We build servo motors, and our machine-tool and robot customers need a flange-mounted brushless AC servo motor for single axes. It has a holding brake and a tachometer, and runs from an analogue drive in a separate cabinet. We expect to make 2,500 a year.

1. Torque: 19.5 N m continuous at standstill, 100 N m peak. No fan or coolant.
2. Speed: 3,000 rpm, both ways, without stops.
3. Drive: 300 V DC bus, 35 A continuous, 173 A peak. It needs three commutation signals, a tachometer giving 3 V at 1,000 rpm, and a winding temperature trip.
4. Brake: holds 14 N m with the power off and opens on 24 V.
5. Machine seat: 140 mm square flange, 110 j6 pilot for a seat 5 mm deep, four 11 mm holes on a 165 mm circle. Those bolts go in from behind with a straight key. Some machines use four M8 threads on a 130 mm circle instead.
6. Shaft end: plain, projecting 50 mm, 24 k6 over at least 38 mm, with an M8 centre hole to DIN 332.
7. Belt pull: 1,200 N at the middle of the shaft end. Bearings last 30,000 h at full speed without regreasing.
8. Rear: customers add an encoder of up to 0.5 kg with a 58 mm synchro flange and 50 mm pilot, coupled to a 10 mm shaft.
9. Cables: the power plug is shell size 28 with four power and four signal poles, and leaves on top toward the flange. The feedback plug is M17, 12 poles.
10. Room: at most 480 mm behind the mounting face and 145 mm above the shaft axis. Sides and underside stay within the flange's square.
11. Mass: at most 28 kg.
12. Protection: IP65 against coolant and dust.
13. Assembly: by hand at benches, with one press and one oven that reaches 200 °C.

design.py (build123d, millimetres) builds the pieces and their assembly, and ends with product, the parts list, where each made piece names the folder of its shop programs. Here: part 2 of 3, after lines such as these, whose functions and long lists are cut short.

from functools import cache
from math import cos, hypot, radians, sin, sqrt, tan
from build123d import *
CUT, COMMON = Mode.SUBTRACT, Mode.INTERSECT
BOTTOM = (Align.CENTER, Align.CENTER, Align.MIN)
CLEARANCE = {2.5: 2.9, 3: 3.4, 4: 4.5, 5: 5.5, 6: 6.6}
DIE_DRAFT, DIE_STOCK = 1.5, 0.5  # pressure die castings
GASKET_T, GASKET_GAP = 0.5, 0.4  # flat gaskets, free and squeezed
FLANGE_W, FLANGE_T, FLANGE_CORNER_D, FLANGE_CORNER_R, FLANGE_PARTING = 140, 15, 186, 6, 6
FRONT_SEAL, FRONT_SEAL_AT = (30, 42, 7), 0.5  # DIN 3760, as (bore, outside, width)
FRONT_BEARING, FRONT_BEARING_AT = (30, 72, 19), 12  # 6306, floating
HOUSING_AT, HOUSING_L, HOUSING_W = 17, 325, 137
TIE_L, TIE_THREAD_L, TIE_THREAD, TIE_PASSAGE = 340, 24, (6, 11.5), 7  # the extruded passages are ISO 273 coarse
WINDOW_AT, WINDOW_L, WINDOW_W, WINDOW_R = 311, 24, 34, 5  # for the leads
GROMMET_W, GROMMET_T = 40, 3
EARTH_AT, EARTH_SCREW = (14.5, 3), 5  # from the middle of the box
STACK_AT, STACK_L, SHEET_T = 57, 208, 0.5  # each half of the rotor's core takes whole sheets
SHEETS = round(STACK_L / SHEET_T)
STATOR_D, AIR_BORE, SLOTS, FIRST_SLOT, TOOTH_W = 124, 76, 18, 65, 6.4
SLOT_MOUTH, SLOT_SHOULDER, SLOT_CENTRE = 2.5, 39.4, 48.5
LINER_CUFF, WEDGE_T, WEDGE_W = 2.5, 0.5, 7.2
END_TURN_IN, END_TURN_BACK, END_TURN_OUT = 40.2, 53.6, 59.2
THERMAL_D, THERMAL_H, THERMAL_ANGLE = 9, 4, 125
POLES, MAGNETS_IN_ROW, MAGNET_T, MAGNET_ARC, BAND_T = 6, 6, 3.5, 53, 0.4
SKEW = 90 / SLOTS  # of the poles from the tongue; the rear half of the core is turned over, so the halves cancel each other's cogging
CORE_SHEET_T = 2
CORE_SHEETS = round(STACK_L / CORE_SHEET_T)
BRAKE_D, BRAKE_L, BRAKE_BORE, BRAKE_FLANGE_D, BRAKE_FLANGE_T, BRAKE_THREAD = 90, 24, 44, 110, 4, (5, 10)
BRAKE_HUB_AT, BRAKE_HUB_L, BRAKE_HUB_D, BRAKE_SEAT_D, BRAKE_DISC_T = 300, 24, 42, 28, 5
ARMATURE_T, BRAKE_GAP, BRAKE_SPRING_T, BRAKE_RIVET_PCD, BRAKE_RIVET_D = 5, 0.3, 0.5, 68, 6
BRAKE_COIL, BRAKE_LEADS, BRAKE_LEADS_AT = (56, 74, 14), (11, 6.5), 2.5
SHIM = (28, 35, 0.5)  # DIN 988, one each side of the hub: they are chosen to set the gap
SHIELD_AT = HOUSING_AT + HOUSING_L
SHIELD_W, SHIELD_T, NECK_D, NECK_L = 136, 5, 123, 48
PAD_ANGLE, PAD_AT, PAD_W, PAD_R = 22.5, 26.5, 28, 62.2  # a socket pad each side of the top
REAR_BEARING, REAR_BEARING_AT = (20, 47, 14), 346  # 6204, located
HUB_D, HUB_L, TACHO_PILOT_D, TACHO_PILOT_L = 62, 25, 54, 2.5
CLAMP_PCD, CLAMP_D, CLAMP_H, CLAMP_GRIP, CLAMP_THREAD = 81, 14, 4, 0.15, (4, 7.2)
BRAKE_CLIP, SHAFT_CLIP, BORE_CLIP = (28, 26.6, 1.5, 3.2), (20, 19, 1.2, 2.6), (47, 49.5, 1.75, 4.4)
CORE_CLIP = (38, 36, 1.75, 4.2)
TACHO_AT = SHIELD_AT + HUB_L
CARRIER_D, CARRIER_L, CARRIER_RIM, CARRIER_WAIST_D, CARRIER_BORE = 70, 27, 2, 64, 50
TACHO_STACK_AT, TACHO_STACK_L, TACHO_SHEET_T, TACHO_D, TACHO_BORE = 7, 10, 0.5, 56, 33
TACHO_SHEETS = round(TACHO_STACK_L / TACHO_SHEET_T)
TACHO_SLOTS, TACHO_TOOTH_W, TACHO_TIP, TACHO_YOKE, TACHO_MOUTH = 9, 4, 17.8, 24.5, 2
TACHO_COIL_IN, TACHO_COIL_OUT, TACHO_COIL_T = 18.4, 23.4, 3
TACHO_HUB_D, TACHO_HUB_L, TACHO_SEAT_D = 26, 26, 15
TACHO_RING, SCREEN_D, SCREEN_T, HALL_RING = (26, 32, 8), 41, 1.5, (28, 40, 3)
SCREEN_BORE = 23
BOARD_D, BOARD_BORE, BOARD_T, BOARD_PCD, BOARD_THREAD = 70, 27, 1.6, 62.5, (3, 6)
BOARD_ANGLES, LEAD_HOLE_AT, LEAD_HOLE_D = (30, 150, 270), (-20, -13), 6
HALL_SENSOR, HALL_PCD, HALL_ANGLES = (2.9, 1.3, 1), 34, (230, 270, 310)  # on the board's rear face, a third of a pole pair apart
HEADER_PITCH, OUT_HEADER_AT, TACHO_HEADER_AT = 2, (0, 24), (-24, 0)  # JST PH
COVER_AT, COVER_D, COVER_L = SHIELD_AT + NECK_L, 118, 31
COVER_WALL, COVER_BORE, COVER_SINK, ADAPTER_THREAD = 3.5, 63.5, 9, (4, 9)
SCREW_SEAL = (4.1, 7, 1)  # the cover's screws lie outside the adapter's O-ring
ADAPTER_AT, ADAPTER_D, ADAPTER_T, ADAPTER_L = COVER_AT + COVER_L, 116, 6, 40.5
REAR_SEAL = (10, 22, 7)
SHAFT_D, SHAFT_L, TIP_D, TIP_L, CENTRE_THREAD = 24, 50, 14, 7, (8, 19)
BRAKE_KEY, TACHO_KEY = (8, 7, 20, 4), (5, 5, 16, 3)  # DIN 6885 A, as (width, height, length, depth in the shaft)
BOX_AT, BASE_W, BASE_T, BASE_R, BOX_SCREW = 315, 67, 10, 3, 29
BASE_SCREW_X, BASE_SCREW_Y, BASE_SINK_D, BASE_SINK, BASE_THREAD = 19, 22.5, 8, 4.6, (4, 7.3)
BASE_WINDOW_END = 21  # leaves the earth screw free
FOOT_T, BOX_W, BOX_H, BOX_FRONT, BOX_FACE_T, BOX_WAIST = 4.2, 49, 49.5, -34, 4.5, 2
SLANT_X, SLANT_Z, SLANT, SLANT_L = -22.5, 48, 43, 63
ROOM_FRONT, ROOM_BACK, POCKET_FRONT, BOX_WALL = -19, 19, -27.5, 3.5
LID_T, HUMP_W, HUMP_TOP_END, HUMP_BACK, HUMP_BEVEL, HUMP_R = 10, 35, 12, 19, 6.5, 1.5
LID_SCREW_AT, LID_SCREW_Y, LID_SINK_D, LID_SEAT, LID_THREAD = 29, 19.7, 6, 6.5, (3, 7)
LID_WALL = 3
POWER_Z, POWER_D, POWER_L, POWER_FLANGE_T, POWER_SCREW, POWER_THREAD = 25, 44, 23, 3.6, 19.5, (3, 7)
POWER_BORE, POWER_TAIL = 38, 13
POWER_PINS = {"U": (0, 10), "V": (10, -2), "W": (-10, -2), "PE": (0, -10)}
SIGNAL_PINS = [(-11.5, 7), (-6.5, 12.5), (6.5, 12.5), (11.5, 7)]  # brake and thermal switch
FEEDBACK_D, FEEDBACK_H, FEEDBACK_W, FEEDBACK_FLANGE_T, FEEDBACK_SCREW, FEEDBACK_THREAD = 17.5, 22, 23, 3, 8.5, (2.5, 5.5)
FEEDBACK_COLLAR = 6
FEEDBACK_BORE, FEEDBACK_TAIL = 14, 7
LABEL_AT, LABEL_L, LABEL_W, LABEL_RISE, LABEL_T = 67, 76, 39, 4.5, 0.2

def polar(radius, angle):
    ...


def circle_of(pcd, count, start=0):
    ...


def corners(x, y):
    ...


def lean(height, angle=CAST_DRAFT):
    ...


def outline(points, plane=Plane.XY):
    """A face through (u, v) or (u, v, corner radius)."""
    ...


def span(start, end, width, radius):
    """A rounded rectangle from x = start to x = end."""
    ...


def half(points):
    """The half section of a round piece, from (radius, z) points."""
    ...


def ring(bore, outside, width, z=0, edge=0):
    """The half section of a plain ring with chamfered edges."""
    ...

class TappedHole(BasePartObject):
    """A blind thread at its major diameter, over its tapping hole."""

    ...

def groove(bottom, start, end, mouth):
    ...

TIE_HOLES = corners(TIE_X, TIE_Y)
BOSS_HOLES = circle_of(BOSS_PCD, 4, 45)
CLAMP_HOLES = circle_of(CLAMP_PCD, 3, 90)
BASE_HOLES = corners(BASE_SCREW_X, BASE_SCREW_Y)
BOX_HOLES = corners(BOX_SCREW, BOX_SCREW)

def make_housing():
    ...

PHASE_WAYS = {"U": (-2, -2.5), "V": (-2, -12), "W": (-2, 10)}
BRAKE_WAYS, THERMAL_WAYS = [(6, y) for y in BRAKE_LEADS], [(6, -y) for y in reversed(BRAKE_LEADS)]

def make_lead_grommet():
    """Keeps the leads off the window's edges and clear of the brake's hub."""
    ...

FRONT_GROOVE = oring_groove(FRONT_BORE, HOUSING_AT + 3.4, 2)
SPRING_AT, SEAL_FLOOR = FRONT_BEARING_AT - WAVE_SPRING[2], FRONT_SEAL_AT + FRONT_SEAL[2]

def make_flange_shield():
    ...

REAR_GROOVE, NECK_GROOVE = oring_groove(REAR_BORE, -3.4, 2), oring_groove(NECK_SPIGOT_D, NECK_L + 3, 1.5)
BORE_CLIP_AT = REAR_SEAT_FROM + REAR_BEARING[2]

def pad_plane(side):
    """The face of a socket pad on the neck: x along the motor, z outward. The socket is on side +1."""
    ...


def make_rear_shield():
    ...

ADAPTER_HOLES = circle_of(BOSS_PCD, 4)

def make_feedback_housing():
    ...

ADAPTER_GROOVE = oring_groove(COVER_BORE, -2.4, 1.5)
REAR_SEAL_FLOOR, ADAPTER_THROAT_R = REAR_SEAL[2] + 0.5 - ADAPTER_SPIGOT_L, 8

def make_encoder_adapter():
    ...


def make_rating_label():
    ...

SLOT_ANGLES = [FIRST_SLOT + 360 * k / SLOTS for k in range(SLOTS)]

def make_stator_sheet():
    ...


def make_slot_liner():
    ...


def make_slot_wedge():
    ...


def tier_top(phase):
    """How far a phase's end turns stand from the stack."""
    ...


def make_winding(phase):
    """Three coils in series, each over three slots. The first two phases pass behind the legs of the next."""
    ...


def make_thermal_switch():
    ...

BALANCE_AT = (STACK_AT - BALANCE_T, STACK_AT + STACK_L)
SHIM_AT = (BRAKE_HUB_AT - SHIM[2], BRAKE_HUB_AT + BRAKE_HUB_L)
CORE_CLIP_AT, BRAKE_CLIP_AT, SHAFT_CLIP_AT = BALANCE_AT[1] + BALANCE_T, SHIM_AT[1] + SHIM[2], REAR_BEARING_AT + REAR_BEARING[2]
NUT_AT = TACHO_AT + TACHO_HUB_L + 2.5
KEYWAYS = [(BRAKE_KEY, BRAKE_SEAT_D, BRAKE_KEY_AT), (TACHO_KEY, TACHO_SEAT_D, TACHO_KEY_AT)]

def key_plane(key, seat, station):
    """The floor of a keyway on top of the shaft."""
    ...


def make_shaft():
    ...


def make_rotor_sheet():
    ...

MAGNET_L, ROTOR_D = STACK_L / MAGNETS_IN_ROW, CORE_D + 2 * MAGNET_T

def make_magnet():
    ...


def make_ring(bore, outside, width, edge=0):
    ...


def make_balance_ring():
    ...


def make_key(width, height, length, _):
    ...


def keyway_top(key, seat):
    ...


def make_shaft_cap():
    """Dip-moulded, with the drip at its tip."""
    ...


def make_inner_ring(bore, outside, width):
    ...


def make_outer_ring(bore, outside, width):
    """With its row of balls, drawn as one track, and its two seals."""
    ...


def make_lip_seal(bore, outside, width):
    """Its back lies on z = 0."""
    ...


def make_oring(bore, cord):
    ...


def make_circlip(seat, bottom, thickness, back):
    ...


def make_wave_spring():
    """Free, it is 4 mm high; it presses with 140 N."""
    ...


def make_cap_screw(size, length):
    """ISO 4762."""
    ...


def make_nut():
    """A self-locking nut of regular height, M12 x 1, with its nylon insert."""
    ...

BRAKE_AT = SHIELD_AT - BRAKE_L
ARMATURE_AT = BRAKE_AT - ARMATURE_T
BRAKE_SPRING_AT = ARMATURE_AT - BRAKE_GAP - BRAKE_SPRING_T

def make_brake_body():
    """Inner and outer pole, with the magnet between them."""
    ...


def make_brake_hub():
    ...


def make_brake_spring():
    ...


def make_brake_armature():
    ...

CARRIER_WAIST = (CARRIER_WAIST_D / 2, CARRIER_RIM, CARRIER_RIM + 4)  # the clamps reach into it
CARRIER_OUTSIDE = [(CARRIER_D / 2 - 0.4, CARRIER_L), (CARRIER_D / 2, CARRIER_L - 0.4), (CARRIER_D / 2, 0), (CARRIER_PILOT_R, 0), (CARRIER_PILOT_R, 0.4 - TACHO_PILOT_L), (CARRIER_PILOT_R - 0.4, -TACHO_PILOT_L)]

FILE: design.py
CARRIER_INSIDE = [(TACHO_D / 2 + 0.5, CARRIER_L), (TACHO_D / 2 + 0.03, CARRIER_L - 0.5), (TACHO_D / 2 + 0.03, TACHO_STACK_AT), (CARRIER_BORE / 2, TACHO_STACK_AT), (CARRIER_BORE / 2, -TACHO_PILOT_L)]
BOARD_HOLES = [polar(BOARD_PCD / 2, a) for a in BOARD_ANGLES]


def make_tacho_carrier():
    with BuildPart() as carrier:
        revolve(half([*CARRIER_OUTSIDE, *reversed(CARRIER_INSIDE)]), Axis.Z)
        revolve(groove(*CARRIER_WAIST, CARRIER_D), Axis.Z, mode=CUT)
        with Locations((0, 0, CARRIER_L)), Locations(*BOARD_HOLES):
            TappedHole(*BOARD_THREAD)
    return carrier.part


def make_servo_clamp():
    """A round synchro clamp: its step is lower than the carrier's rim, so the screw draws its lip onto the rim."""
    with BuildPart() as clamp:
        revolve(half([(CLEARANCE[4] / 2, CLAMP_GRIP), (5, CLAMP_GRIP), (5, CARRIER_RIM), (CLAMP_D / 2, CARRIER_RIM), (CLAMP_D / 2, CLAMP_H), (CLEARANCE[4] / 2, CLAMP_H)]), Axis.Z)
    return clamp.part


def make_tacho_sheet():
    with BuildPart() as sheet:
        with BuildSketch():
            Circle(TACHO_D / 2)
            Circle(TACHO_YOKE, mode=CUT)
            Circle(TACHO_TIP)
            with PolarLocations((TACHO_TIP + TACHO_YOKE) / 2, TACHO_SLOTS, 90):
                Rectangle(TACHO_YOKE - TACHO_TIP + 2, TACHO_TOOTH_W)
            Circle(TACHO_BORE / 2, mode=CUT)
            with PolarLocations(TACHO_TIP, TACHO_SLOTS, 270):
                Rectangle(4, TACHO_MOUTH, mode=CUT)
        extrude(amount=TACHO_SHEET_T)
    return sheet.part


def make_tacho_winding():
    """Nine tooth coils of 70 turns over a coat of epoxy, and the wires that link them in star."""
    wide, long, t = TACHO_TOOTH_W + 0.2, TACHO_STACK_L + 0.2, TACHO_COIL_T
    with BuildPart() as coil:
        with BuildSketch(Plane.YZ.offset(TACHO_COIL_IN)), Locations((0, TACHO_STACK_L / 2)):
            RectangleRounded(wide + 2 * t, long + 2 * t, t)
            Rectangle(wide, long, mode=CUT)
        extrude(amount=TACHO_COIL_OUT - TACHO_COIL_IN)
    with BuildPart() as winding:
        with PolarLocations(0, TACHO_SLOTS, 90):
            add(coil.part)
        revolve(ring(2 * TACHO_COIL_OUT - 2, 2 * TACHO_COIL_OUT + 2, 1.5, TACHO_STACK_L + 1), Axis.Z)
    return winding.part


TACHO_RING_AT = TACHO_STACK_AT + (TACHO_STACK_L - TACHO_RING[2]) / 2
SCREEN_AT = TACHO_HUB_L - HALL_RING[2] - SCREEN_T
RING_SEAT_R, SCREEN_SEAT_R = TACHO_HUB_D / 2 - 0.03, SCREEN_BORE / 2 - 0.05
TACHO_HUB_OUTSIDE = [(SCREEN_SEAT_R - 0.4, TACHO_HUB_L), (SCREEN_SEAT_R, TACHO_HUB_L - 0.4), (SCREEN_SEAT_R, SCREEN_AT), (RING_SEAT_R - 0.4, SCREEN_AT), (RING_SEAT_R, SCREEN_AT - 0.4),
                     (RING_SEAT_R, TACHO_RING_AT), (TACHO_HUB_D / 2 + 2, TACHO_RING_AT), (TACHO_HUB_D / 2 + 2, 0)]
TACHO_HUB_INSIDE = [(TACHO_SEAT_D / 2 + 0.5, TACHO_HUB_L), (TACHO_SEAT_D / 2, TACHO_HUB_L - 0.5), (TACHO_SEAT_D / 2, 0.5), (TACHO_SEAT_D / 2 + 0.5, 0)]


def make_tacho_hub():
    with BuildPart() as hub:
        revolve(half([*TACHO_HUB_OUTSIDE, *reversed(TACHO_HUB_INSIDE)]), Axis.Z)
        Box(keyway_top(TACHO_KEY, TACHO_SEAT_D), TACHO_KEY[0], TACHO_HUB_L, align=(Align.MIN, Align.CENTER, Align.MIN), mode=CUT)
    return hub.part


def make_screen_disc():
    return make_ring(SCREEN_BORE, SCREEN_D, SCREEN_T)


def make_sensor_board():
    with BuildPart() as board:
        revolve(ring(BOARD_BORE, BOARD_D, BOARD_T), Axis.Z)
        with Locations(*BOARD_HOLES):
            Hole(1.6)
        with Locations(LEAD_HOLE_AT):
            Hole(LEAD_HOLE_D / 2)
    return board.part


def make_hall_sensor():
    """SOT-23, with its three legs."""
    with BuildPart() as sensor:
        Box(*HALL_SENSOR, align=BOTTOM)
        with Locations((-0.95, -0.9), (0.95, -0.9), (0, 0.9)):
            Box(0.4, 0.6, 0.2, align=BOTTOM)
    return sensor.part


def make_header(ways):
    """JST PH, top entry, with the window that keys its plug."""
    length = (ways - 1) * HEADER_PITCH + 3.9
    with BuildPart() as header:
        Box(length, 4.5, 6, align=BOTTOM)
        with Locations((0, 0, 1.5)):
            Box(length - 1, 3.5, 5, align=BOTTOM, mode=CUT)
        with Locations((0, 2, 1.5)):
            Box(length - 4, 1, 5, align=BOTTOM, mode=CUT)
    return header.part


def make_plug(ways):
    length = (ways - 1) * HEADER_PITCH + 3.9
    with BuildPart() as plug:
        Box(length - 1, 3.5, 4.5, align=BOTTOM)
        with Locations((0, 1.9, 0)):
            Box(length - 4.2, 0.7, 4.5, align=BOTTOM)
        with Locations((0, 0, 4.5)):
            Box(length, 4.5, 2, align=BOTTOM)
    return plug.part


# ---------------------------------------------------------------- connector box

SLANT_PLANE = Plane(origin=(SLANT_X, 0, SLANT_Z), x_dir=(cos(radians(SLANT)), 0, -sin(radians(SLANT))), z_dir=(sin(radians(SLANT)), 0, cos(radians(SLANT))))
LID_PLANE = SLANT_PLANE.offset(GASKET_GAP)
SOCKET_PLANE = Plane(origin=(BOX_FRONT, 0, POWER_Z), x_dir=(0, -1, 0), z_dir=(-1, 0, 0))
LID_HOLES = [(LID_SCREW_AT, side * LID_SCREW_Y) for side in (1, -1)]
POWER_HOLES = corners(POWER_SCREW, POWER_SCREW)
ROOM_W, BOX_TAPER, LID_BOSS_D = BOX_W - 2 * BOX_WALL, 0.8, 9.6
BASE_WINDOW = (WINDOW_AT - BOX_AT - WINDOW_L / 2, BASE_WINDOW_END, WINDOW_W, WINDOW_R)


def make_box_base():
    with BuildPart() as base:
        with BuildSketch():
            RectangleRounded(BASE_W, BASE_W, BASE_R)
            add(outline(span(*BASE_WINDOW)), mode=CUT)
        extrude(amount=BASE_T)
        with Locations((0, 0, BASE_T)):
            with Locations(*BASE_HOLES):
                CounterBoreHole(CLEARANCE[4] / 2, BASE_SINK_D / 2, BASE_SINK)
            with Locations(*BOX_HOLES):
                Hole(2)
    return base.part


def make_box_gasket():
    with BuildPart() as gasket:
        with BuildSketch():
            RectangleRounded(BASE_W, BASE_W, BASE_R)
            add(outline(span(*BASE_WINDOW)), mode=CUT)
            with Locations(*BASE_HOLES, *BOX_HOLES):
                Circle(CLEARANCE[4] / 2, mode=CUT)
        extrude(amount=GASKET_T)
    return gasket.part


def over_slant(stock=0):
    """All that lies above the slanted joint."""
    return Solid.make_box(SLANT_L + 2, 100, 60, Plane(SLANT_PLANE.from_local_coords((-2, -50, stock)), SLANT_PLANE.x_dir, SLANT_PLANE.z_dir))


def lugged(start, end, lug, lug_length, inset=0):
    """The room between the side walls, with a lug on each for a lid screw."""
    wall, tip, a, b = ROOM_W / 2 - inset, LID_SCREW_Y - LID_BOSS_D / 2 - inset, lug - lug_length / 2 - inset, lug + lug_length / 2 + inset
    side = [(start + inset, wall, 2.5), (a, wall, 1.5), (a, tip, 3), (b, tip, 3), (b, wall, 1.5), (end - inset, wall, 2.5)]
    return side + [(x, -y, r) for x, y, r in reversed(side)]


@cache
def box_room():
    """The core, which rises from the foot to the slanted joint, with a pocket behind the socket."""
    lug = SLANT_PLANE.from_local_coords((LID_SCREW_AT, 0, -LID_THREAD[1] / 2)).X
    with BuildPart() as room:
        loft([outline(lugged(ROOM_FRONT - 0.5, ROOM_BACK - 0.5, lug, 11.5, lean(z, DIE_DRAFT) - 0.6), Plane.XY.offset(z)) for z in (-DIE_STOCK, BOX_H)])
        add(over_slant(DIE_STOCK), mode=CUT)
        extrude(outline(span(POCKET_FRONT, ROOM_FRONT + 6, POWER_BORE, 6), Plane.XY.offset(-DIE_STOCK)), POWER_Z + POWER_BORE / 2 + 1, taper=BOX_TAPER)
    return room.part


@cache
def socket_core():
    with BuildPart() as core:
        with Locations(SOCKET_PLANE.offset(2)):
            Cone(POWER_BORE / 2 - 1, POWER_BORE / 2 - 0.3, ROOM_FRONT - BOX_FRONT + 5, align=(Align.CENTER, Align.CENTER, Align.MAX))
    return core.part


def box_collar(start, end, width, height):
    """The socket's face, or the waist behind it: a block with draft and a rounded top."""
    low, draft, w = -DIE_STOCK, lean(height, BOX_TAPER), width / 2 - 0.2
    with BuildPart() as block:
        extrude(outline([(-w - draft, low), (w + draft, low), (w, height, 2.5), (-w, height, 2.5)], Plane.YZ), 50, both=True)
        extrude(half([(start - draft, low), (end + draft, low), (end, height + 1), (start, height + 1)]), 50, both=True, mode=COMMON)
    return block.part


@cache
def cast_connector_box():
    s, low = DIE_STOCK, Plane.XY.offset(-DIE_STOCK)
    back = SLANT_PLANE.from_local_coords((SLANT_L, 0, 0)).X
    with BuildPart() as casting:
        extrude(outline(span(SLANT_X - 0.5, back, BOX_W + 1, 2), low), BOX_H, taper=BOX_TAPER)
        extrude(outline(span(-BASE_W / 2, BASE_W / 2, BASE_W, BASE_R), low), FOOT_T + s, taper=DIE_DRAFT)
        fillet([e for e in casting.edges().filter_by(Plane.XY) if abs(e.center().Z - FOOT_T) < 0.01 and max(abs(e.center().X), abs(e.center().Y)) < BOX_W / 2 + 2], 2)
        add(box_collar(BOX_FRONT + 2, SLANT_X + 4, BOX_W - 2 * BOX_WAIST, BOX_H - BOX_WAIST))
        add(box_collar(BOX_FRONT - 0.4, BOX_FRONT + BOX_FACE_T, BOX_W, BOX_H))
        add(over_slant(s), mode=CUT)
        add(box_room(), mode=CUT)
        add(socket_core(), mode=CUT)
    return casting.part


def make_connector_box():
    with BuildPart() as box:
        add(cast_connector_box())
        split(bisect_by=Plane.XY)
        split(bisect_by=SOCKET_PLANE, keep=Keep.BOTTOM)
        with Locations(SLANT_PLANE), Locations((SLANT_L / 2 - 0.5, 0)):
            Box(SLANT_L + 1, BOX_W + 8, 5, align=BOTTOM, mode=CUT)
        with Locations(*BOX_HOLES):
            Hole(CLEARANCE[4] / 2)
        with Locations(SOCKET_PLANE):
            Hole(POWER_BORE / 2, ROOM_FRONT - BOX_FRONT + 1)
            with Locations(*POWER_HOLES):
                TappedHole(*POWER_THREAD)
        with Locations(SLANT_PLANE), Locations(*LID_HOLES):
            TappedHole(*LID_THREAD)
    return box.part


def on_lid(x, z):
    """A point of the box's side view, along and above the lid's joint."""
    p = LID_PLANE.to_local_coords(Vector(x, 0, z))
    return p.X, p.Z


def lid_side(inset, hump):
    """The side view of the lid's plate, or of its hump, drawn in by inset."""
    top, low = BOX_H - inset, -DIE_STOCK
    start = on_lid(SLANT_X, top)
    rise = tan(radians(SLANT))
    along = lambda n: start[0] + (n - start[1]) / rise
    if not hump:
        return [(along(low), low), (SLANT_L + 5, low), (SLANT_L + 5, LID_T - inset), (along(LID_T - inset), LID_T - inset)]
    back = HUMP_BACK - inset
    return [(along(low), low), (on_lid(back, 14)[0], low), on_lid(back, 14), (*on_lid(back, BOX_H - HUMP_BEVEL - 0.4 * inset), 2), (*on_lid(HUMP_TOP_END - 0.4 * inset, top), 2)]


LID_L, LID_LAND, HUMP_DRAFT = SLANT_L - 1, 5, 3
LID_RIM = span(0, LID_L, BOX_W, 2)


def lid_opening(inset=0):
    return lugged(LID_LAND + 1, LID_L - LID_LAND, LID_SCREW_AT, LID_BOSS_D, inset)


def lid_body(side, plan, draft):
    """A side view, cut to a plan that draws in as it rises."""
    with BuildPart() as body:
        extrude(half(side), BOX_W, both=True)
        loft([outline(plan(lean(z, draft)), Plane.XY.offset(z)) for z in (-DIE_STOCK - 1, 3 * LID_T)], mode=COMMON)
    return body.part


@cache
def lid_room():
    with BuildPart() as room:
        add(lid_body(lid_side(LID_WALL, False), lid_opening, HUMP_DRAFT))
        add(lid_body(lid_side(LID_WALL, True), lambda d: span(LID_LAND + 2 + d, LID_L - LID_LAND - 1 - d, HUMP_W - 2 * (LID_WALL + d), 2), HUMP_DRAFT))
    return room.part


@cache
def cast_box_lid():
    """A plate with a hump for the leads, both cored from the joint."""
    with BuildPart() as hump:
        add(lid_body(lid_side(0, True), lambda d: span(-5, LID_L + 5, HUMP_W - 2 * d, 2), HUMP_DRAFT))
        fillet([e for e in hump.edges() if abs(e.center().Y) > 1 and e.center().Z > LID_T / 2], HUMP_R)
        split(bisect_by=Plane.YZ.offset(3))
    with BuildPart() as casting:
        add(lid_body(lid_side(0, False), lambda d: span(d, LID_L - d, BOX_W - 2 * d, 2), DIE_DRAFT))
        add(hump.part)
        add(lid_room(), mode=CUT)
    return casting.part


def make_box_lid():
    with BuildPart() as lid:
        add(cast_box_lid())
        split(bisect_by=Plane.XY)
        with Locations(*[(x, y, LID_T + 10) for x, y in LID_HOLES]):
            CounterBoreHole(CLEARANCE[3] / 2, LID_SINK_D / 2, LID_T + 10 - LID_SEAT)
    return lid.part


def make_lid_gasket():
    with BuildPart() as gasket:
        with BuildSketch():
            add(outline(LID_RIM))
            add(outline(lid_opening()), mode=CUT)
            with Locations(*LID_HOLES):
                Circle(CLEARANCE[3] / 2, mode=CUT)
        extrude(amount=GASKET_T)
    return gasket.part


def make_flange(width, radius, thickness, bore, screw, size, collar=0):
    """A square socket flange, or its gasket."""
    with BuildPart() as flange:
        with BuildSketch():
            RectangleRounded(width, width, radius)
            Circle(bore / 2, mode=CUT)
            with Locations(*corners(screw, screw)):
                Circle(CLEARANCE[size] / 2, mode=CUT)
        extrude(amount=thickness)
        if collar:
            revolve(ring(bore, bore + 1.6, collar, thickness), Axis.Z)
    return flange.part


SOCKET_GASKET = (BOX_W, 3, GASKET_T, POWER_BORE, POWER_SCREW, 3)


def make_socket_gasket():
    return make_flange(*SOCKET_GASKET)


def crests(radius, start, end, pitch):
    """The ridges of a coupling thread."""
    count = int((end - start) / pitch)
    return [p for k in range(count) for p in ((radius - 0.5 * pitch, start + k * pitch), (radius, start + (k + 0.5) * pitch))] + [(radius - 0.5 * pitch, start + count * pitch)]


def make_socket_shell(diameter, length, flange, bore, tail, neck, pitch):
    """A threaded barrel with a key inside; z = 0 is the back of its flange."""
    r, inner, spigot = diameter / 2, diameter / 2 - 0.075 * diameter, bore / 2 - 0.1
    with BuildPart() as shell:
        revolve(half([(spigot - 1.2, -tail + 3), (spigot, -tail + 3), (spigot, 0), (r - 1, 0), (r - 1, neck), *crests(r, neck, length - 1.2, pitch), (r - 0.4, length - 0.6), (r - 0.9, length),
                      (inner + 0.4, length), (inner, length - 0.4), (inner, flange + 3), (spigot - 1.2, flange + 3)]), Axis.Z)
        with Locations((0, inner, flange + 3)):
            Box(diameter / 16, diameter / 16, length - flange - 5, align=BOTTOM)
    return shell.part


def make_socket_insert(bore, flange, tail, pins):
    with BuildPart() as insert:
        with BuildSketch(Plane.XY.offset(2 - tail)):
            Circle(bore / 2 - 1.3)
            for d, places in pins:
                with Locations(*places):
                    Circle(d / 2 - 0.02, mode=CUT)
        extrude(amount=tail + flange + 1)
    return insert.part


def make_contact(d, tail, length):
    """A turned pin with a crimp barrel at its back."""
    with BuildPart() as contact:
        revolve(half([(0, -tail), (0.7 * d, -tail), (0.7 * d, 2 - tail), (d / 2, 2 - tail), (d / 2, length, 0.4 * d), (0, length)]), Axis.Z)
    return contact.part


LUG_T, LUG_REACH, LUG_H, LOCK_WASHER = 1, 8.2, 9, (5.3, 10, 0.5)


def make_earth_lug():
    """A ring terminal with its barrel bent upright."""
    with BuildPart() as lug:
        with BuildSketch():
            Circle(5)
            with Locations((LUG_REACH / 2, 0)):
                Rectangle(LUG_REACH, 5)
            Circle(LOCK_WASHER[0] / 2, mode=CUT)
        extrude(amount=LUG_T)
        with Locations((LUG_REACH, 0)):
            Cylinder(2.7, LUG_H, align=BOTTOM)
    return lug.part


# ---------------------------------------------------------------- assembly

AXIS_Z = FLANGE_W / 2
MOTOR = Location(Plane(origin=(0, 0, AXIS_Z), x_dir=(0, 1, 0), z_dir=(1, 0, 0)))
FLIP = Rot(180, 0, 0)
FEEDBACK_PINS = circle_of(8, 9) + circle_of(3, 3, 20)


def at(station, turn=0):
    return MOTOR * Pos(0, 0, station) * Rot(0, 0, turn)


def core_place(k):
    """The sheets of the core's rear half are turned over about their tongue."""
    return at(STACK_AT + k * CORE_SHEET_T) if k < CORE_SHEETS / 2 else at(STACK_AT + (k + 1) * CORE_SHEET_T) * Rot(0, 180, 0)


def magnet_place(row, k):
    return at(STACK_AT + k * MAGNET_L + 0.1, 90 + 360 * row / POLES + (SKEW if k < MAGNETS_IN_ROW / 2 else -SKEW))


def middle(seat):
    return (seat[1] + seat[2]) / 2


if __name__ == "__main__":
    squeezed = Pos(0, 0, (GASKET_GAP - GASKET_T) / 2)
    top = Pos(BOX_AT, 0, AXIS_Z + HOUSING_W / 2)
    base = top * Pos(0, 0, GASKET_GAP)
    box = base * Pos(0, 0, BASE_T + GASKET_GAP)
    lid = box * Location(LID_PLANE)
    power = box * Location(SOCKET_PLANE.offset(GASKET_GAP))
    feedback = at(SHIELD_AT) * Location(pad_plane(1).offset(GASKET_GAP))
    carrier = at(TACHO_AT, -PAD_ANGLE)
    board = carrier * Pos(0, 0, CARRIER_L)
    out_header = board * Pos(*OUT_HEADER_AT, BOARD_T)
    tacho_header = board * Pos(*TACHO_HEADER_AT, BOARD_T) * Rot(0, 0, 90)
    lug = top * Pos(*EARTH_AT) * Rot(0, 0, 180)
    window = top * Pos(WINDOW_AT - BOX_AT, 0, 0)
    thermal = at(STACK_AT + STACK_L + tier_top(1), THERMAL_ANGLE) * Pos(END_TURN_OUT - THERMAL_D / 2, 0, 0)
    stator_sheet, rotor_sheet, tacho_sheet = make_stator_sheet(), make_rotor_sheet(), make_tacho_sheet()
    liner, wedge, magnet, balance_ring = make_slot_liner(), make_slot_wedge(), make_magnet(), make_balance_ring()
    box_gasket, servo_clamp, shim, screw_seal = make_box_gasket(), make_servo_clamp(), make_ring(*SHIM), make_ring(*SCREW_SEAL)
    screw, hall_sensor = cache(make_cap_screw), make_hall_sensor()
    power_pin, signal_pin, feedback_pin = make_contact(3.6, POWER_TAIL, POWER_L - 3), make_contact(1.6, POWER_TAIL, POWER_L - 6), make_contact(1, FEEDBACK_TAIL, FEEDBACK_H - 4)

    assembly = Compound(children=[
        at(HOUSING_AT) * make_housing(),  # Housing-1
        at(0) * make_flange_shield(),  # Flange shield-1
        at(SHIELD_AT) * make_rear_shield(),  # Rear shield-1
        at(COVER_AT) * make_feedback_housing(),  # Feedback housing-1
        at(ADAPTER_AT) * make_encoder_adapter(),  # Encoder adapter-1
        Pos(LABEL_AT, -HOUSING_W / 2, AXIS_Z + LABEL_RISE) * Rot(90, 0, 0) * make_rating_label(),  # Rating label-1
        *[at(SHIELD_AT + SHIELD_T) * Pos(*p) * screw(6, TIE_L) for p in TIE_HOLES],  # Tie bolt
        *[at(ADAPTER_AT - COVER_SINK) * Pos(*p) * screw_seal for p in BOSS_HOLES],  # Screw seal
        *[at(ADAPTER_AT - COVER_SINK + SCREW_SEAL[2]) * Pos(*p) * screw(4, 25) for p in BOSS_HOLES],  # Cover screw
        *[at(ADAPTER_AT + ADAPTER_T) * Pos(*p) * screw(4, 12) for p in ADAPTER_HOLES],  # Adapter screw
        at(middle(FRONT_GROOVE)) * make_oring(119, 2),  # Front O-ring-1
        at(SHIELD_AT + middle(REAR_GROOVE)) * make_oring(121, 2),  # Rear O-ring-1
        at(SHIELD_AT + middle(NECK_GROOVE)) * make_oring(109, 1.5),  # Cover O-ring-1
        at(ADAPTER_AT + middle(ADAPTER_GROOVE)) * make_oring(61, 1.5),  # Adapter O-ring-1
        at(FRONT_SEAL_AT) * make_lip_seal(*FRONT_SEAL),  # Shaft seal-1
        at(ADAPTER_AT + REAR_SEAL_FLOOR) * FLIP * make_lip_seal(*REAR_SEAL),  # Stub seal-1
        *[at(STACK_AT + k * SHEET_T) * stator_sheet for k in range(SHEETS)],  # Stator sheet
        *[at(STACK_AT - LINER_CUFF, a) * liner for a in SLOT_ANGLES],  # Slot liner
        *[at(STACK_AT + STACK_L / 2, a) * Pos(SLOT_SHOULDER, 0, 0) * Rot(0, 90, 0) * wedge for a in SLOT_ANGLES],  # Slot wedge
        at(STACK_AT) * make_winding(0),  # Winding U-1
        at(STACK_AT) * make_winding(1),  # Winding V-1
        at(STACK_AT) * make_winding(2),  # Winding W-1
        thermal * make_thermal_switch(),  # Thermal switch-1
        at(0) * make_shaft(),  # Shaft-1
        *[core_place(k) * rotor_sheet for k in range(CORE_SHEETS)],  # Rotor sheet
        *[magnet_place(row, k) * magnet for row in range(POLES) for k in range(MAGNETS_IN_ROW)],  # Magnet
        at(STACK_AT) * make_ring(ROTOR_D, ROTOR_D + 2 * BAND_T, STACK_L),  # Rotor band-1
        *[at(station) * balance_ring for station in BALANCE_AT],  # Balance ring
        at(CORE_CLIP_AT) * make_circlip(*CORE_CLIP),  # Core circlip-1
        at(-SHAFT_L) * make_shaft_cap(),  # Shaft cap-1
        at(FRONT_BEARING_AT) * make_inner_ring(*FRONT_BEARING),  # Front bearing inner-1
        at(FRONT_BEARING_AT) * make_outer_ring(*FRONT_BEARING),  # Front bearing outer-1
        at(SPRING_AT) * make_wave_spring(),  # Wave spring-1
        at(REAR_BEARING_AT) * make_inner_ring(*REAR_BEARING),  # Rear bearing inner-1
        at(REAR_BEARING_AT) * make_outer_ring(*REAR_BEARING),  # Rear bearing outer-1
        at(SHAFT_CLIP_AT) * make_circlip(*SHAFT_CLIP),  # Shaft circlip-1
        at(SHIELD_AT + BORE_CLIP_AT) * make_circlip(*BORE_CLIP),  # Bore circlip-1
        at(BRAKE_AT) * make_brake_body(),  # Brake body-1
        at(BRAKE_AT + 1) * make_ring(*BRAKE_COIL),  # Brake coil-1
        at(BRAKE_HUB_AT) * make_brake_hub(),  # Brake hub-1
        at(BRAKE_SPRING_AT) * make_brake_spring(),  # Brake spring-1
        at(ARMATURE_AT) * make_brake_armature(),  # Brake armature-1
        at(0) * Location(key_plane(*KEYWAYS[0])) * make_key(*BRAKE_KEY),  # Brake key-1
        *[at(station) * shim for station in SHIM_AT],  # Brake shim
        at(BRAKE_CLIP_AT) * make_circlip(*BRAKE_CLIP),  # Brake circlip-1
        *[at(SHIELD_AT - BRAKE_FLANGE_T) * Pos(*p) * FLIP * screw(5, 12) for p in BOSS_HOLES],  # Brake screw
        carrier * make_tacho_carrier(),  # Tacho carrier-1
        *[carrier * Pos(0, 0, TACHO_STACK_AT + k * TACHO_SHEET_T) * tacho_sheet for k in range(TACHO_SHEETS)],  # Tacho sheet
        carrier * Pos(0, 0, TACHO_STACK_AT) * make_tacho_winding(),  # Tacho winding-1
        *[at(TACHO_AT) * Pos(*p) * servo_clamp for p in CLAMP_HOLES],  # Servo clamp
        *[at(TACHO_AT + CLAMP_H) * Pos(*p) * screw(4, 10) for p in CLAMP_HOLES],  # Clamp screw
        at(TACHO_AT, 90) * make_tacho_hub(),  # Tacho hub-1
        at(0) * Location(key_plane(*KEYWAYS[1])) * make_key(*TACHO_KEY),  # Tacho key-1
        at(TACHO_AT + TACHO_RING_AT) * make_ring(*TACHO_RING),  # Tacho magnet-1
        at(TACHO_AT + SCREEN_AT) * make_screen_disc(),  # Screen disc-1
        at(TACHO_AT + SCREEN_AT + SCREEN_T) * make_ring(*HALL_RING),  # Commutation magnet-1
        at(TACHO_AT + TACHO_HUB_L) * make_ring(13, 24, 2.5),  # Tacho washer-1
        at(NUT_AT) * make_nut(),  # Tacho nut-1
        board * make_sensor_board(),  # Sensor board-1
        *[board * Pos(*polar(HALL_PCD / 2, a), BOARD_T) * Rot(0, 0, a + 90) * hall_sensor for a in HALL_ANGLES],  # Hall sensor
        *[board * Pos(*p, BOARD_T) * screw(3, 6) for p in BOARD_HOLES],  # Board screw
        out_header * make_header(9),  # Output header-1
        out_header * Pos(0, 0, 1.5) * make_plug(9),  # Output plug-1
        tacho_header * make_header(4),  # Tacho header-1
        tacho_header * Pos(0, 0, 1.5) * make_plug(4),  # Tacho plug-1
        feedback * Pos(0, 0, -GASKET_GAP) * squeezed * make_flange(FEEDBACK_W, 2.5, GASKET_T, FEEDBACK_BORE, FEEDBACK_SCREW, 2.5),  # Feedback gasket-1
        feedback * make_flange(FEEDBACK_W, 2.5, FEEDBACK_FLANGE_T, FEEDBACK_D - 2, FEEDBACK_SCREW, 2.5, FEEDBACK_COLLAR),  # Feedback socket flange-1
        feedback * make_socket_shell(FEEDBACK_D, FEEDBACK_H, FEEDBACK_FLANGE_T, FEEDBACK_BORE, FEEDBACK_TAIL, 12, 1),  # Feedback socket shell-1
        feedback * make_socket_insert(FEEDBACK_BORE, FEEDBACK_FLANGE_T, FEEDBACK_TAIL, [(1, FEEDBACK_PINS)]),  # Feedback socket insert-1
        *[feedback * Pos(*p) * feedback_pin for p in FEEDBACK_PINS],  # Feedback contact
        *[feedback * Pos(*p, FEEDBACK_FLANGE_T) * screw(2.5, 8) for p in corners(FEEDBACK_SCREW, FEEDBACK_SCREW)],  # Feedback socket screw
        *[place * squeezed * box_gasket for place in (top, base * Pos(0, 0, BASE_T))],  # Box gasket
        base * make_box_base(),  # Box base-1
        *[base * Pos(*p, BASE_T - BASE_SINK) * screw(4, 12) for p in BASE_HOLES],  # Base screw
        lug * make_earth_lug(),  # Earth lug-1
        lug * Pos(0, 0, LUG_T) * make_ring(*LOCK_WASHER),  # Earth washer-1
        lug * Pos(0, 0, LUG_T + LOCK_WASHER[2]) * screw(EARTH_SCREW, 8),  # Earth screw-1
        window * Pos(0, 0, -GROMMET_T) * make_lead_grommet(),  # Lead grommet-1
        box * make_connector_box(),  # Connector box-1
        *[box * Pos(*p, FOOT_T) * screw(4, 12) for p in BOX_HOLES],  # Box screw
        box * Location(SLANT_PLANE) * squeezed * make_lid_gasket(),  # Lid gasket-1
        lid * make_box_lid(),  # Box lid-1
        *[lid * Pos(*p, LID_SEAT) * screw(3, 12) for p in LID_HOLES],  # Lid screw
        box * Location(SOCKET_PLANE) * squeezed * make_socket_gasket(),  # Socket gasket-1
        power * make_flange(BOX_W, 3, POWER_FLANGE_T, POWER_D - 2, POWER_SCREW, 3),  # Power socket flange-1
        power * make_socket_shell(POWER_D, POWER_L, POWER_FLANGE_T, POWER_BORE, POWER_TAIL, 8.5, 1.4),  # Power socket shell-1
        power * make_socket_insert(POWER_BORE, POWER_FLANGE_T, POWER_TAIL, [(3.6, POWER_PINS.values()), (1.6, SIGNAL_PINS)]),  # Power socket insert-1
        *[power * Pos(*p) * power_pin for p in POWER_PINS.values()],  # Power contact
        *[power * Pos(*p) * signal_pin for p in SIGNAL_PINS],  # Signal contact
        *[power * Pos(*p, POWER_FLANGE_T) * screw(3, 10) for p in POWER_HOLES],  # Power socket screw
    ])

    def copies(name, count):
        return [f"{name}-{k + 1}" for k in range(count)]

    def made(name, material, finish):
        return {name: {"folder": name.lower().replace(" ", "_"), "material": material, "finish": finish}}

    def bought(name, what, finish=None, material=None, grams=None, **more):
        return {name: {key: value for key, value in dict(bought=what, finish=finish, material=material, grams=grams, **more).items() if value}}

    def put(names, way, travel):
        return {"put": [names] if isinstance(names, str) else names, "from": list(way), "travel": travel}

    def stacked(names):
        return [{"put": names[:1]}, *[put(name, REAR, 2) for name in names[1:]]]

    def wound(name):
        return {"put": [name], "in_place": "wound"}

    def way(place, direction=(0, 0, 1)):
        return tuple((place * Pos(*direction)).position - place.position)

    def spot(place, *point):
        return tuple((place * Pos(*point)).position)

    def lead(d, colour, *points):
        return {"d": d, "finish": f"{colour} plastic", "through": [["frame", list(point), list(direction)] for point, direction in points]}

    def contact_end(pin):
        return spot(power, *pin, -POWER_TAIL)

    def end_turn(phase, radius, angle):
        return spot(at(STACK_AT + STACK_L + tier_top(phase)), *polar(radius, angle), 0)

    def phase_lead(name, colour, end, bend=13.5):
        """From its contact, down through the grommet and forward to the end turns."""
        start, (x, y, _) = contact_end(POWER_PINS[name]), spot(window, *PHASE_WAYS[name], 0)
        run = [((x - bend, end[1], end[2]), FRONT)] if end[0] < x - 20 else []
        return lead(3.8, colour, (start, REAR), ((x, y, start[2] - 15.5), DOWN), ((x, y, end[2] + bend), DOWN), *run, (end, FRONT))

    def small_lead(d, colour, pin, passage, *ends):
        return lead(d, colour, (contact_end(pin), REAR), (spot(window, *passage, 20), DOWN), (spot(window, *passage, -GROMMET_T - 1), DOWN), *ends)

    def brake_lead(pin, passage, colour):
        x, y = BRAKE_AT + BRAKE_LEADS_AT, passage[1]
        return small_lead(1.6, colour, pin, passage, ((x, y, AXIS_Z + BRAKE_D / 2 + 2), DOWN), ((x, y, AXIS_Z + sqrt((BRAKE_COIL[1] / 2) ** 2 - y * y)), DOWN))

    def thermal_lead(pin, passage, side):
        return small_lead(1.4, "white", pin, passage, (spot(thermal, 0, 1.5 * side, THERMAL_H), FRONT))

    def feedback_lead(k, pin):
        """From its contact, along the carrier and over the board's edge into the plug."""
        x, inward, plug_top = (k - 4) * HEADER_PITCH, way(feedback, (0, 0, -1)), CARRIER_L + BOARD_T + 8
        return lead(1, "grey", (spot(feedback, *pin, -FEEDBACK_TAIL), inward), (spot(feedback, *pin, -12.5), inward), (spot(carrier, pin[1], 43, pin[0] + 9), REAR),
                    (spot(carrier, x, 42, plug_top), REAR), (spot(carrier, x, 34, plug_top + 8), inward), (spot(carrier, x, OUT_HEADER_AT[1], plug_top), FRONT))

    def tacho_lead(k):
        """From the winding, through the board and back down into the plug."""
        x, y = polar(TACHO_COIL_OUT, 213 + 2.7 * (1.5 - k))
        end, top = Vector(spot(tacho_header, (1.5 - k) * HEADER_PITCH, 0, 8)), Vector(spot(board, x, y, BOARD_T + 8))
        return lead(0.8, "yellow", (spot(carrier, x, y, TACHO_STACK_AT + TACHO_STACK_L + 2.5), REAR), (top, REAR),
                    ((top + end) / 2 + Vector((end - top).length / 2, 0, 0), (end - top).normalized()), (end, FRONT))

    def star_link(a, b):
        a, b = Vector(a), Vector(b)
        across = Vector(0, b.Y - a.Y, b.Z - a.Z)
        return lead(3.2, "black", (a, REAR), (Vector(max(a.X, b.X) + across.length / 2, (a.Y + b.Y) / 2, (a.Z + b.Z) / 2), across.normalized()), (b, FRONT))

    REAR, FRONT, UP, DOWN = (1, 0, 0), (-1, 0, 0), (0, 0, 1), (0, 0, -1)
    BLACK = "#1d1e21 paint"
    BRAKE = "permanent-magnet holding brake 14 N m, 24 V 0.75 A, 90 mm"
    POWER_SOCKET = "flange socket shell size 28, IP65, 4 power and 4 signal poles, 400 V 50 A"
    FEEDBACK_SOCKET = "flange socket M17, IP65, 12 poles"
    stator_sheets, rotor_sheets, tacho_sheets = copies("Stator sheet", SHEETS), copies("Rotor sheet", CORE_SHEETS), copies("Tacho sheet", TACHO_SHEETS)
    liners, wedges, magnets = copies("Slot liner", SLOTS), copies("Slot wedge", SLOTS), copies("Magnet", POLES * MAGNETS_IN_ROW)
    windings = ["Winding U-1", "Winding V-1", "Winding W-1"]
    power_socket = ["Power socket flange-1", "Power socket shell-1", "Power socket insert-1"]
    feedback_socket = ["Feedback socket flange-1", "Feedback socket shell-1", "Feedback socket insert-1"]
    power_contacts, feedback_contacts = copies("Power contact", 4) + copies("Signal contact", 4), copies("Feedback contact", 12)

    product = {
        "name": "Brushless AC servo motor, 140 mm flange, with brake and tachometer",
        "yearly": 2500,
        "pieces": {
            **made("Housing", "aluminium 6063-T6", BLACK),
            **made("Flange shield", "aluminium A356", BLACK),
            **made("Rear shield", "aluminium A356", BLACK),
            **made("Feedback housing", "aluminium A380", BLACK),
            **made("Encoder adapter", "aluminium A356", "aluminium"),
            **made("Box base", "aluminium 6061-T6", BLACK),
            **made("Connector box", "aluminium A380", BLACK),
            **made("Box lid", "aluminium A380", BLACK),
            **made("Shaft", "steel C45", "steel"),
            **made("Stator sheet", "electrical steel M400-50A", "steel"),  # insulated by its bonding varnish
            **made("Rotor sheet", "steel DC01", "steel"),
            **made("Tacho sheet", "electrical steel M400-50A", "steel"),  # insulated by its bonding varnish
            **made("Slot liner", "aramid paper", "#e8dfc0 plastic"),
            **made("Slot wedge", "aramid paper", "#e8dfc0 plastic"),
            **made("Balance ring", "aluminium 6061-T6", "aluminium"),
            **made("Tacho carrier", "aluminium 6061-T6", "aluminium"),
            **made("Tacho hub", "free-cutting steel 11SMnPb30", "zinc steel"),
            **made("Screen disc", "steel DC01", "zinc steel"),
            **made("Sensor board", "FR4", "green"),
            **made("Box gasket", "rubber NBR", "black rubber"),
            **made("Lid gasket", "rubber NBR", "black rubber"),
            **made("Socket gasket", "rubber NBR", "black rubber"),
            **made("Lead grommet", "rubber NBR", "black rubber"),
            **made("Rating label", "PET", "#4a4b52 plastic"),
            **{k: v for phase in "UVW" for k, v in bought(f"Winding {phase}", "enamelled copper wire 6 x 1.0, class F, 30 turns", "copper", "copper", 790).items()},
            **bought("Tacho winding", "enamelled copper wire 0.25, 9 x 70 turns", "copper", "copper", 14),
            **bought("Thermal switch", "thermal switch 140 C, normally closed, 9 mm", "white plastic", "PBT-GF30", 2),
            **bought("Magnet", "samarium-cobalt arc magnet R37 x 3.5 x 34.5, 1.0 T", "nickel", "steel", 31),
            **bought("Rotor band", "glass-fibre banding tape 0.2 x 10, two layers", "#d9c98f plastic", "glass", 37),
            **bought("Tacho magnet", "bonded neodymium ring magnet 32 x 26 x 8, six poles, radial", "#3c3c3c plastic", "steel", 13),
            **bought("Commutation magnet", "bonded neodymium ring magnet 40 x 28 x 3, six poles, axial", "#3c3c3c plastic", "steel", 10),
            **bought("Front bearing inner", "ball bearing 6306-2RS 30 x 72 x 19", "steel", "bearing steel 100Cr6", 100),
            **bought("Front bearing outer", "ball bearing 6306-2RS 30 x 72 x 19", "steel", "bearing steel 100Cr6", 250),
            **bought("Rear bearing inner", "BEARING 6204"),
            **bought("Rear bearing outer", "BEARING 6204"),
            **bought("Wave spring", "wave spring washer 71 x 61 x 0.6, free height 4", "blackened steel", "spring steel", 5, flexible=True),
            **bought("Shaft circlip", "circlip DIN 471 20 x 1.2", "blackened steel", "spring steel", 1.3, flexible=True),
            **bought("Brake circlip", "circlip DIN 471 28 x 1.5", "blackened steel", "spring steel", 3, flexible=True),
            **bought("Core circlip", "circlip DIN 471 38 x 1.75", "blackened steel", "spring steel", 5.5, flexible=True),
            **bought("Brake shim", "shim ring DIN 988 28 x 35 x 0.5", "steel", "steel", 1.4),
            **bought("Bore circlip", "circlip DIN 472 47 x 1.75", "blackened steel", "spring steel", 6, flexible=True),
            **bought("Shaft seal", "radial shaft seal DIN 3760 A 30 x 42 x 7 FKM", "#5a3828 rubber", "rubber FKM", 9),
            **bought("Stub seal", "radial shaft seal DIN 3760 A 10 x 22 x 7 FKM", "#5a3828 rubber", "rubber FKM", 4),
            **bought("Front O-ring", "ORING 119x2", material="rubber NBR"),
            **bought("Rear O-ring", "ORING 121x2", material="rubber NBR"),
            **bought("Cover O-ring", "ORING 109x1.5", material="rubber NBR"),
            **bought("Adapter O-ring", "ORING 61x1.5", material="rubber NBR"),
            **bought("Brake body", BRAKE, "zinc steel", "steel", 680),
            **bought("Brake coil", BRAKE, "copper", "copper", 120),
            **bought("Brake hub", BRAKE, "blackened steel", "steel", 240),
            **bought("Brake spring", BRAKE, "steel", "spring steel", 11),
            **bought("Brake armature", BRAKE, "steel", "steel", 180),
            **bought("Brake key", "parallel key DIN 6885 A 8 x 7 x 20", "steel", "steel C45", 8),
            **bought("Tacho key", "parallel key DIN 6885 A 5 x 5 x 16", "steel", "steel C45", 3),
            **bought("Servo clamp", "synchro clamp 14 x 4 for M4", "stainless", "stainless steel 303", 3),
            **bought("Hall sensor", "Hall latch SOT-23, 10 mT, 3.5 to 24 V, 150 C", "#3c3c3c plastic", "PBT-GF30", 0.01),
            **bought("Output header", "header JST B9B-PH-K", "white plastic", "PA6", 0.6),
            **bought("Output plug", "plug JST PHR-9", "white plastic", "PA6", 0.5),
            **bought("Tacho header", "header JST B4B-PH-K", "white plastic", "PA6", 0.3),
            **bought("Tacho plug", "plug JST PHR-4", "white plastic", "PA6", 0.2),
            **bought("Power socket flange", POWER_SOCKET, BLACK, "zinc", 24),
            **bought("Power socket shell", POWER_SOCKET, "nickel", "brass", 75),
            **bought("Power socket insert", POWER_SOCKET, "#2b2620 plastic", "PBT-GF30 V0", 24),
            **bought("Power contact", "crimp pin contact 3.6, 6 mm2, 50 A", "silver", "brass", 3),
            **bought("Signal contact", "crimp pin contact 1.6, 0.75 mm2, 10 A", "silver", "brass", 0.6),
            **bought("Feedback socket flange", FEEDBACK_SOCKET, BLACK, "zinc", 7),
            **bought("Feedback socket shell", FEEDBACK_SOCKET, "nickel", "brass", 12),
            **bought("Feedback socket insert", FEEDBACK_SOCKET, "#2b2620 plastic", "PBT-GF30 V0", 2),
            **bought("Feedback contact", "crimp pin contact 1.0, 0.25 mm2, 3 A", "gold", "brass", 0.2),
            **bought("Feedback gasket", "flange gasket for socket M17", "black rubber", "rubber NBR", 0.2),
            **bought("Earth lug", "ring terminal M5, 6 mm2, bent 90 degrees", "tin", "copper", 2),
            **bought("Shaft cap", "dip-moulded protective cap 24 x 50", "#b3161f plastic", "TPE", 6),
            **bought("Tacho washer", "ISO7089 M12"),
            **bought("Tacho nut", "ISO10511 M12x1"),
            **bought("Tie bolt", f"socket-head tie bolt M6 x {TIE_L}, class 8.8", "blackened steel", "bolt steel 23MnB4", 76,  # from a screw maker's long series; tightened to 5 N m, as the warm housing stretches it further
                     threads=[{"male": True, "d": 6, "pitch": 1, "from": [0, 0, TIE_THREAD_L - TIE_L], "to": [0, 0, -TIE_L]}]),
            **bought("Screw seal", "bonded seal washer M4, 4.1 x 7 x 1", "zinc steel", "steel", 0.2),
            **bought("Cover screw", "ISO4762 M4x25"),
            **bought("Adapter screw", "ISO4762 M4x12"),
            **bought("Brake screw", "ISO4762 M5x12"),
            **bought("Clamp screw", "ISO4762 M4x10"),
            **bought("Board screw", "ISO4762 M3x6"),
            **bought("Base screw", "ISO4762 M4x12"),
            **bought("Earth washer", "DIN137 M5"),
            **bought("Earth screw", "ISO4762 M5x8", "zinc steel"),
            **bought("Box screw", "ISO4762 M4x12", "blackened steel"),
            **bought("Lid screw", "ISO4762 M3x12", "blackened steel"),
            **bought("Power socket screw", "ISO4762 M3x10", "blackened steel"),
            **bought("Feedback socket screw", "ISO4762 M2.5x8", "blackened steel"),
        },
        "bodies": {
            "frame": [],
            "rotor": ["Shaft-1", *rotor_sheets, *magnets, "Rotor band-1", *copies("Balance ring", 2), "Front bearing inner-1", "Rear bearing inner-1", "Shaft circlip-1",
                      "Core circlip-1", *copies("Brake shim", 2), "Brake hub-1", "Brake spring-1", "Brake key-1", "Brake circlip-1", "Tacho hub-1", "Tacho key-1", "Tacho magnet-1", "Screen disc-1",
                      "Commutation magnet-1", "Tacho washer-1", "Tacho nut-1"],
            "armature": ["Brake armature-1"],
            "cap": ["Shaft cap-1"],
        },
        "joints": [
            {"name": "shaft", "type": "hinge", "on": "frame", "moves": "rotor", "at": [FRONT_BEARING_AT, 0, AXIS_Z], "axis": REAR, "after": {"brake": BRAKE_GAP}},
            {"name": "brake", "type": "slide", "on": "rotor", "moves": "armature", "at": [ARMATURE_AT, 0, AXIS_Z], "axis": FRONT, "range": [0, BRAKE_GAP],
             "holds_by": ["Brake armature-1", "Brake body-1"]},  # the magnet pulls it on; 24 V on the coil cancels the field and the flat spring lifts it
            {"name": "cap", "type": "slide", "on": "rotor", "moves": "cap", "at": [-SHAFT_L, 0, AXIS_Z], "axis": FRONT, "range": [0, 60], "loose": True},
        ],
        "stops": [{"joint": "brake", "at": 0, "between": ["Brake armature-1", "Brake body-1"]}, {"joint": "brake", "at": BRAKE_GAP, "between": ["Brake armature-1", "Brake spring-1"]}],
        "drives": [{"joint": "shaft", "by": ["Winding U-1", "Magnet-1"], "rated": 19.5, "peak": 100, "speed": 18000, "brake": True}],  # 0.67 N m/A: 29.1 A, 173 A peak
        "tools": [{"on": "Shaft-1", "at": [-SHAFT_L / 2, 0, AXIS_Z], "payload_kg": 5}],  # a pulley or coupling; the belt's pull is under loads
        # The tachometer's nut and the earth screw lock themselves; the other screws go in with medium threadlocker
        "joins": [
            *[[a, b, "glue"] for a, b in zip(stator_sheets, stator_sheets[1:])],
            *[[sheet, "Housing-1", "press"] for sheet in stator_sheets],
            *[[a, b, "glue"] for a, b in zip(rotor_sheets, rotor_sheets[1:])],  # bonding varnish
            *[[name, stator_sheets[0], "glue"] for name in liners],  # the impregnating varnish binds them to every sheet
            *[[a, b, "glue"] for a, b in zip(wedges, liners)],
            *[[name, liners[2 * k], "glue"] for k, name in enumerate(windings)],  # to all six of its liners
            ["Thermal switch-1", "Winding V-1", "glue"],  # laced in and varnished
            *[[name, "Shaft-1", "press"] for name in (*rotor_sheets, *copies("Balance ring", 2), "Front bearing inner-1", "Rear bearing inner-1")],
            ["Brake key-1", "Shaft-1", "press"], ["Tacho key-1", "Shaft-1", "press"],  # keyways P9, drawn at the keys' width
            *[[name, rotor_sheets[round((k % MAGNETS_IN_ROW + 0.5) * CORE_SHEETS / MAGNETS_IN_ROW - 0.5)], "glue"] for k, name in enumerate(magnets)],  # to all the sheets under it
            ["Balance ring-1", rotor_sheets[0], "glue"], ["Balance ring-2", rotor_sheets[-1], "glue"],
            ["Rotor band-1", "Magnet-1", "glue"],  # to every magnet
            ["Shaft seal-1", "Flange shield-1", "press"], ["Stub seal-1", "Encoder adapter-1", "press"],  # their rubber jackets are 0.3 over, drawn as fitted
            *[[sheet, "Tacho carrier-1", "glue"] for sheet in tacho_sheets],
            *[[a, b, "glue"] for a, b in zip(tacho_sheets, tacho_sheets[1:])],  # bonding varnish
            ["Tacho winding-1", tacho_sheets[0], "glue"],  # to every sheet
            ["Tacho magnet-1", "Tacho hub-1", "glue"], ["Screen disc-1", "Tacho hub-1", "glue"], ["Commutation magnet-1", "Screen disc-1", "glue"],  # in a jig that centres both rings and sets their poles to the keyway
            ["Output header-1", "Sensor board-1", "solder"], ["Tacho header-1", "Sensor board-1", "solder"],
            *[[name, "Sensor board-1", "solder"] for name in copies("Hall sensor", 3)],
            ["Output plug-1", "Output header-1", "press"], ["Tacho plug-1", "Tacho header-1", "press"],  # friction locks
            *[[name, "Power socket insert-1", "press"] for name in power_contacts],  # they latch in clips and come out with a release tool
            *[[name, "Feedback socket insert-1", "press"] for name in feedback_contacts],  # likewise
            ["Lead grommet-1", "Housing-1", "press"], ["Rating label-1", "Housing-1", "glue"],
        ],
        # The drive stands in a cabinet of its own, with the fuses, the current limit and the brake's surge suppressor; the machine's stop button cuts it and the brake's supply.
        # Power socket: U, V, W from the drive's 300 V bus, 35 A and 173 A peak, on 6 mm2 leads to the three windings; PE to its own screw in the housing;
        #   24 V 0.75 A from the brake relay to the brake coil; the thermal switch to the drive's trip input.
        # Feedback socket: 15 V 55 mA and 0 V from the drive to the sensor board; three Hall signals, three tachometer phases and their star point back.
        "cables": [
            phase_lead("U", "black", end_turn(0, 56.4, 92.5)),
            phase_lead("V", "brown", end_turn(1, 55, 103)),
            phase_lead("W", "blue", end_turn(2, 49, 79)),
            star_link(end_turn(0, 49, 5), end_turn(1, 56.4, 342)),
            star_link(end_turn(1, 49, 347), end_turn(2, 49, 320)),
            lead(3.6, "#9bb820", (contact_end(POWER_PINS["PE"]), REAR), (spot(lug, LUG_REACH + 15, 0, LUG_H + 16), REAR), (spot(lug, LUG_REACH, 0, LUG_H), DOWN)),
            *map(brake_lead, SIGNAL_PINS, BRAKE_WAYS, ("red", "blue")),
            *map(thermal_lead, SIGNAL_PINS[2:], THERMAL_WAYS, (-1, 1)),
            *[feedback_lead(k, pin) for k, pin in enumerate(sorted(FEEDBACK_PINS[:9], key=lambda p: p[1]))],
            *[tacho_lead(k) for k in range(4)],
        ],
        "order": [
            {"group": "stator", "steps": [*stacked(stator_sheets), put(liners, REAR, 218), *map(wound, windings), put(wedges, REAR, 248), put("Thermal switch-1", REAR, 20)]},
            {"group": "core", "steps": stacked(rotor_sheets)},
            {"group": "rear shield", "steps": [
                {"put": ["Rear shield-1"]}, put(["Rear bearing inner-1", "Rear bearing outer-1"], REAR, 55), put("Bore circlip-1", REAR, 40),
                put(["Brake body-1", "Brake coil-1"], FRONT, 30), put(copies("Brake screw", 4), FRONT, 30), put("Rear O-ring-1", FRONT, 30), put("Cover O-ring-1", REAR, 10)]},
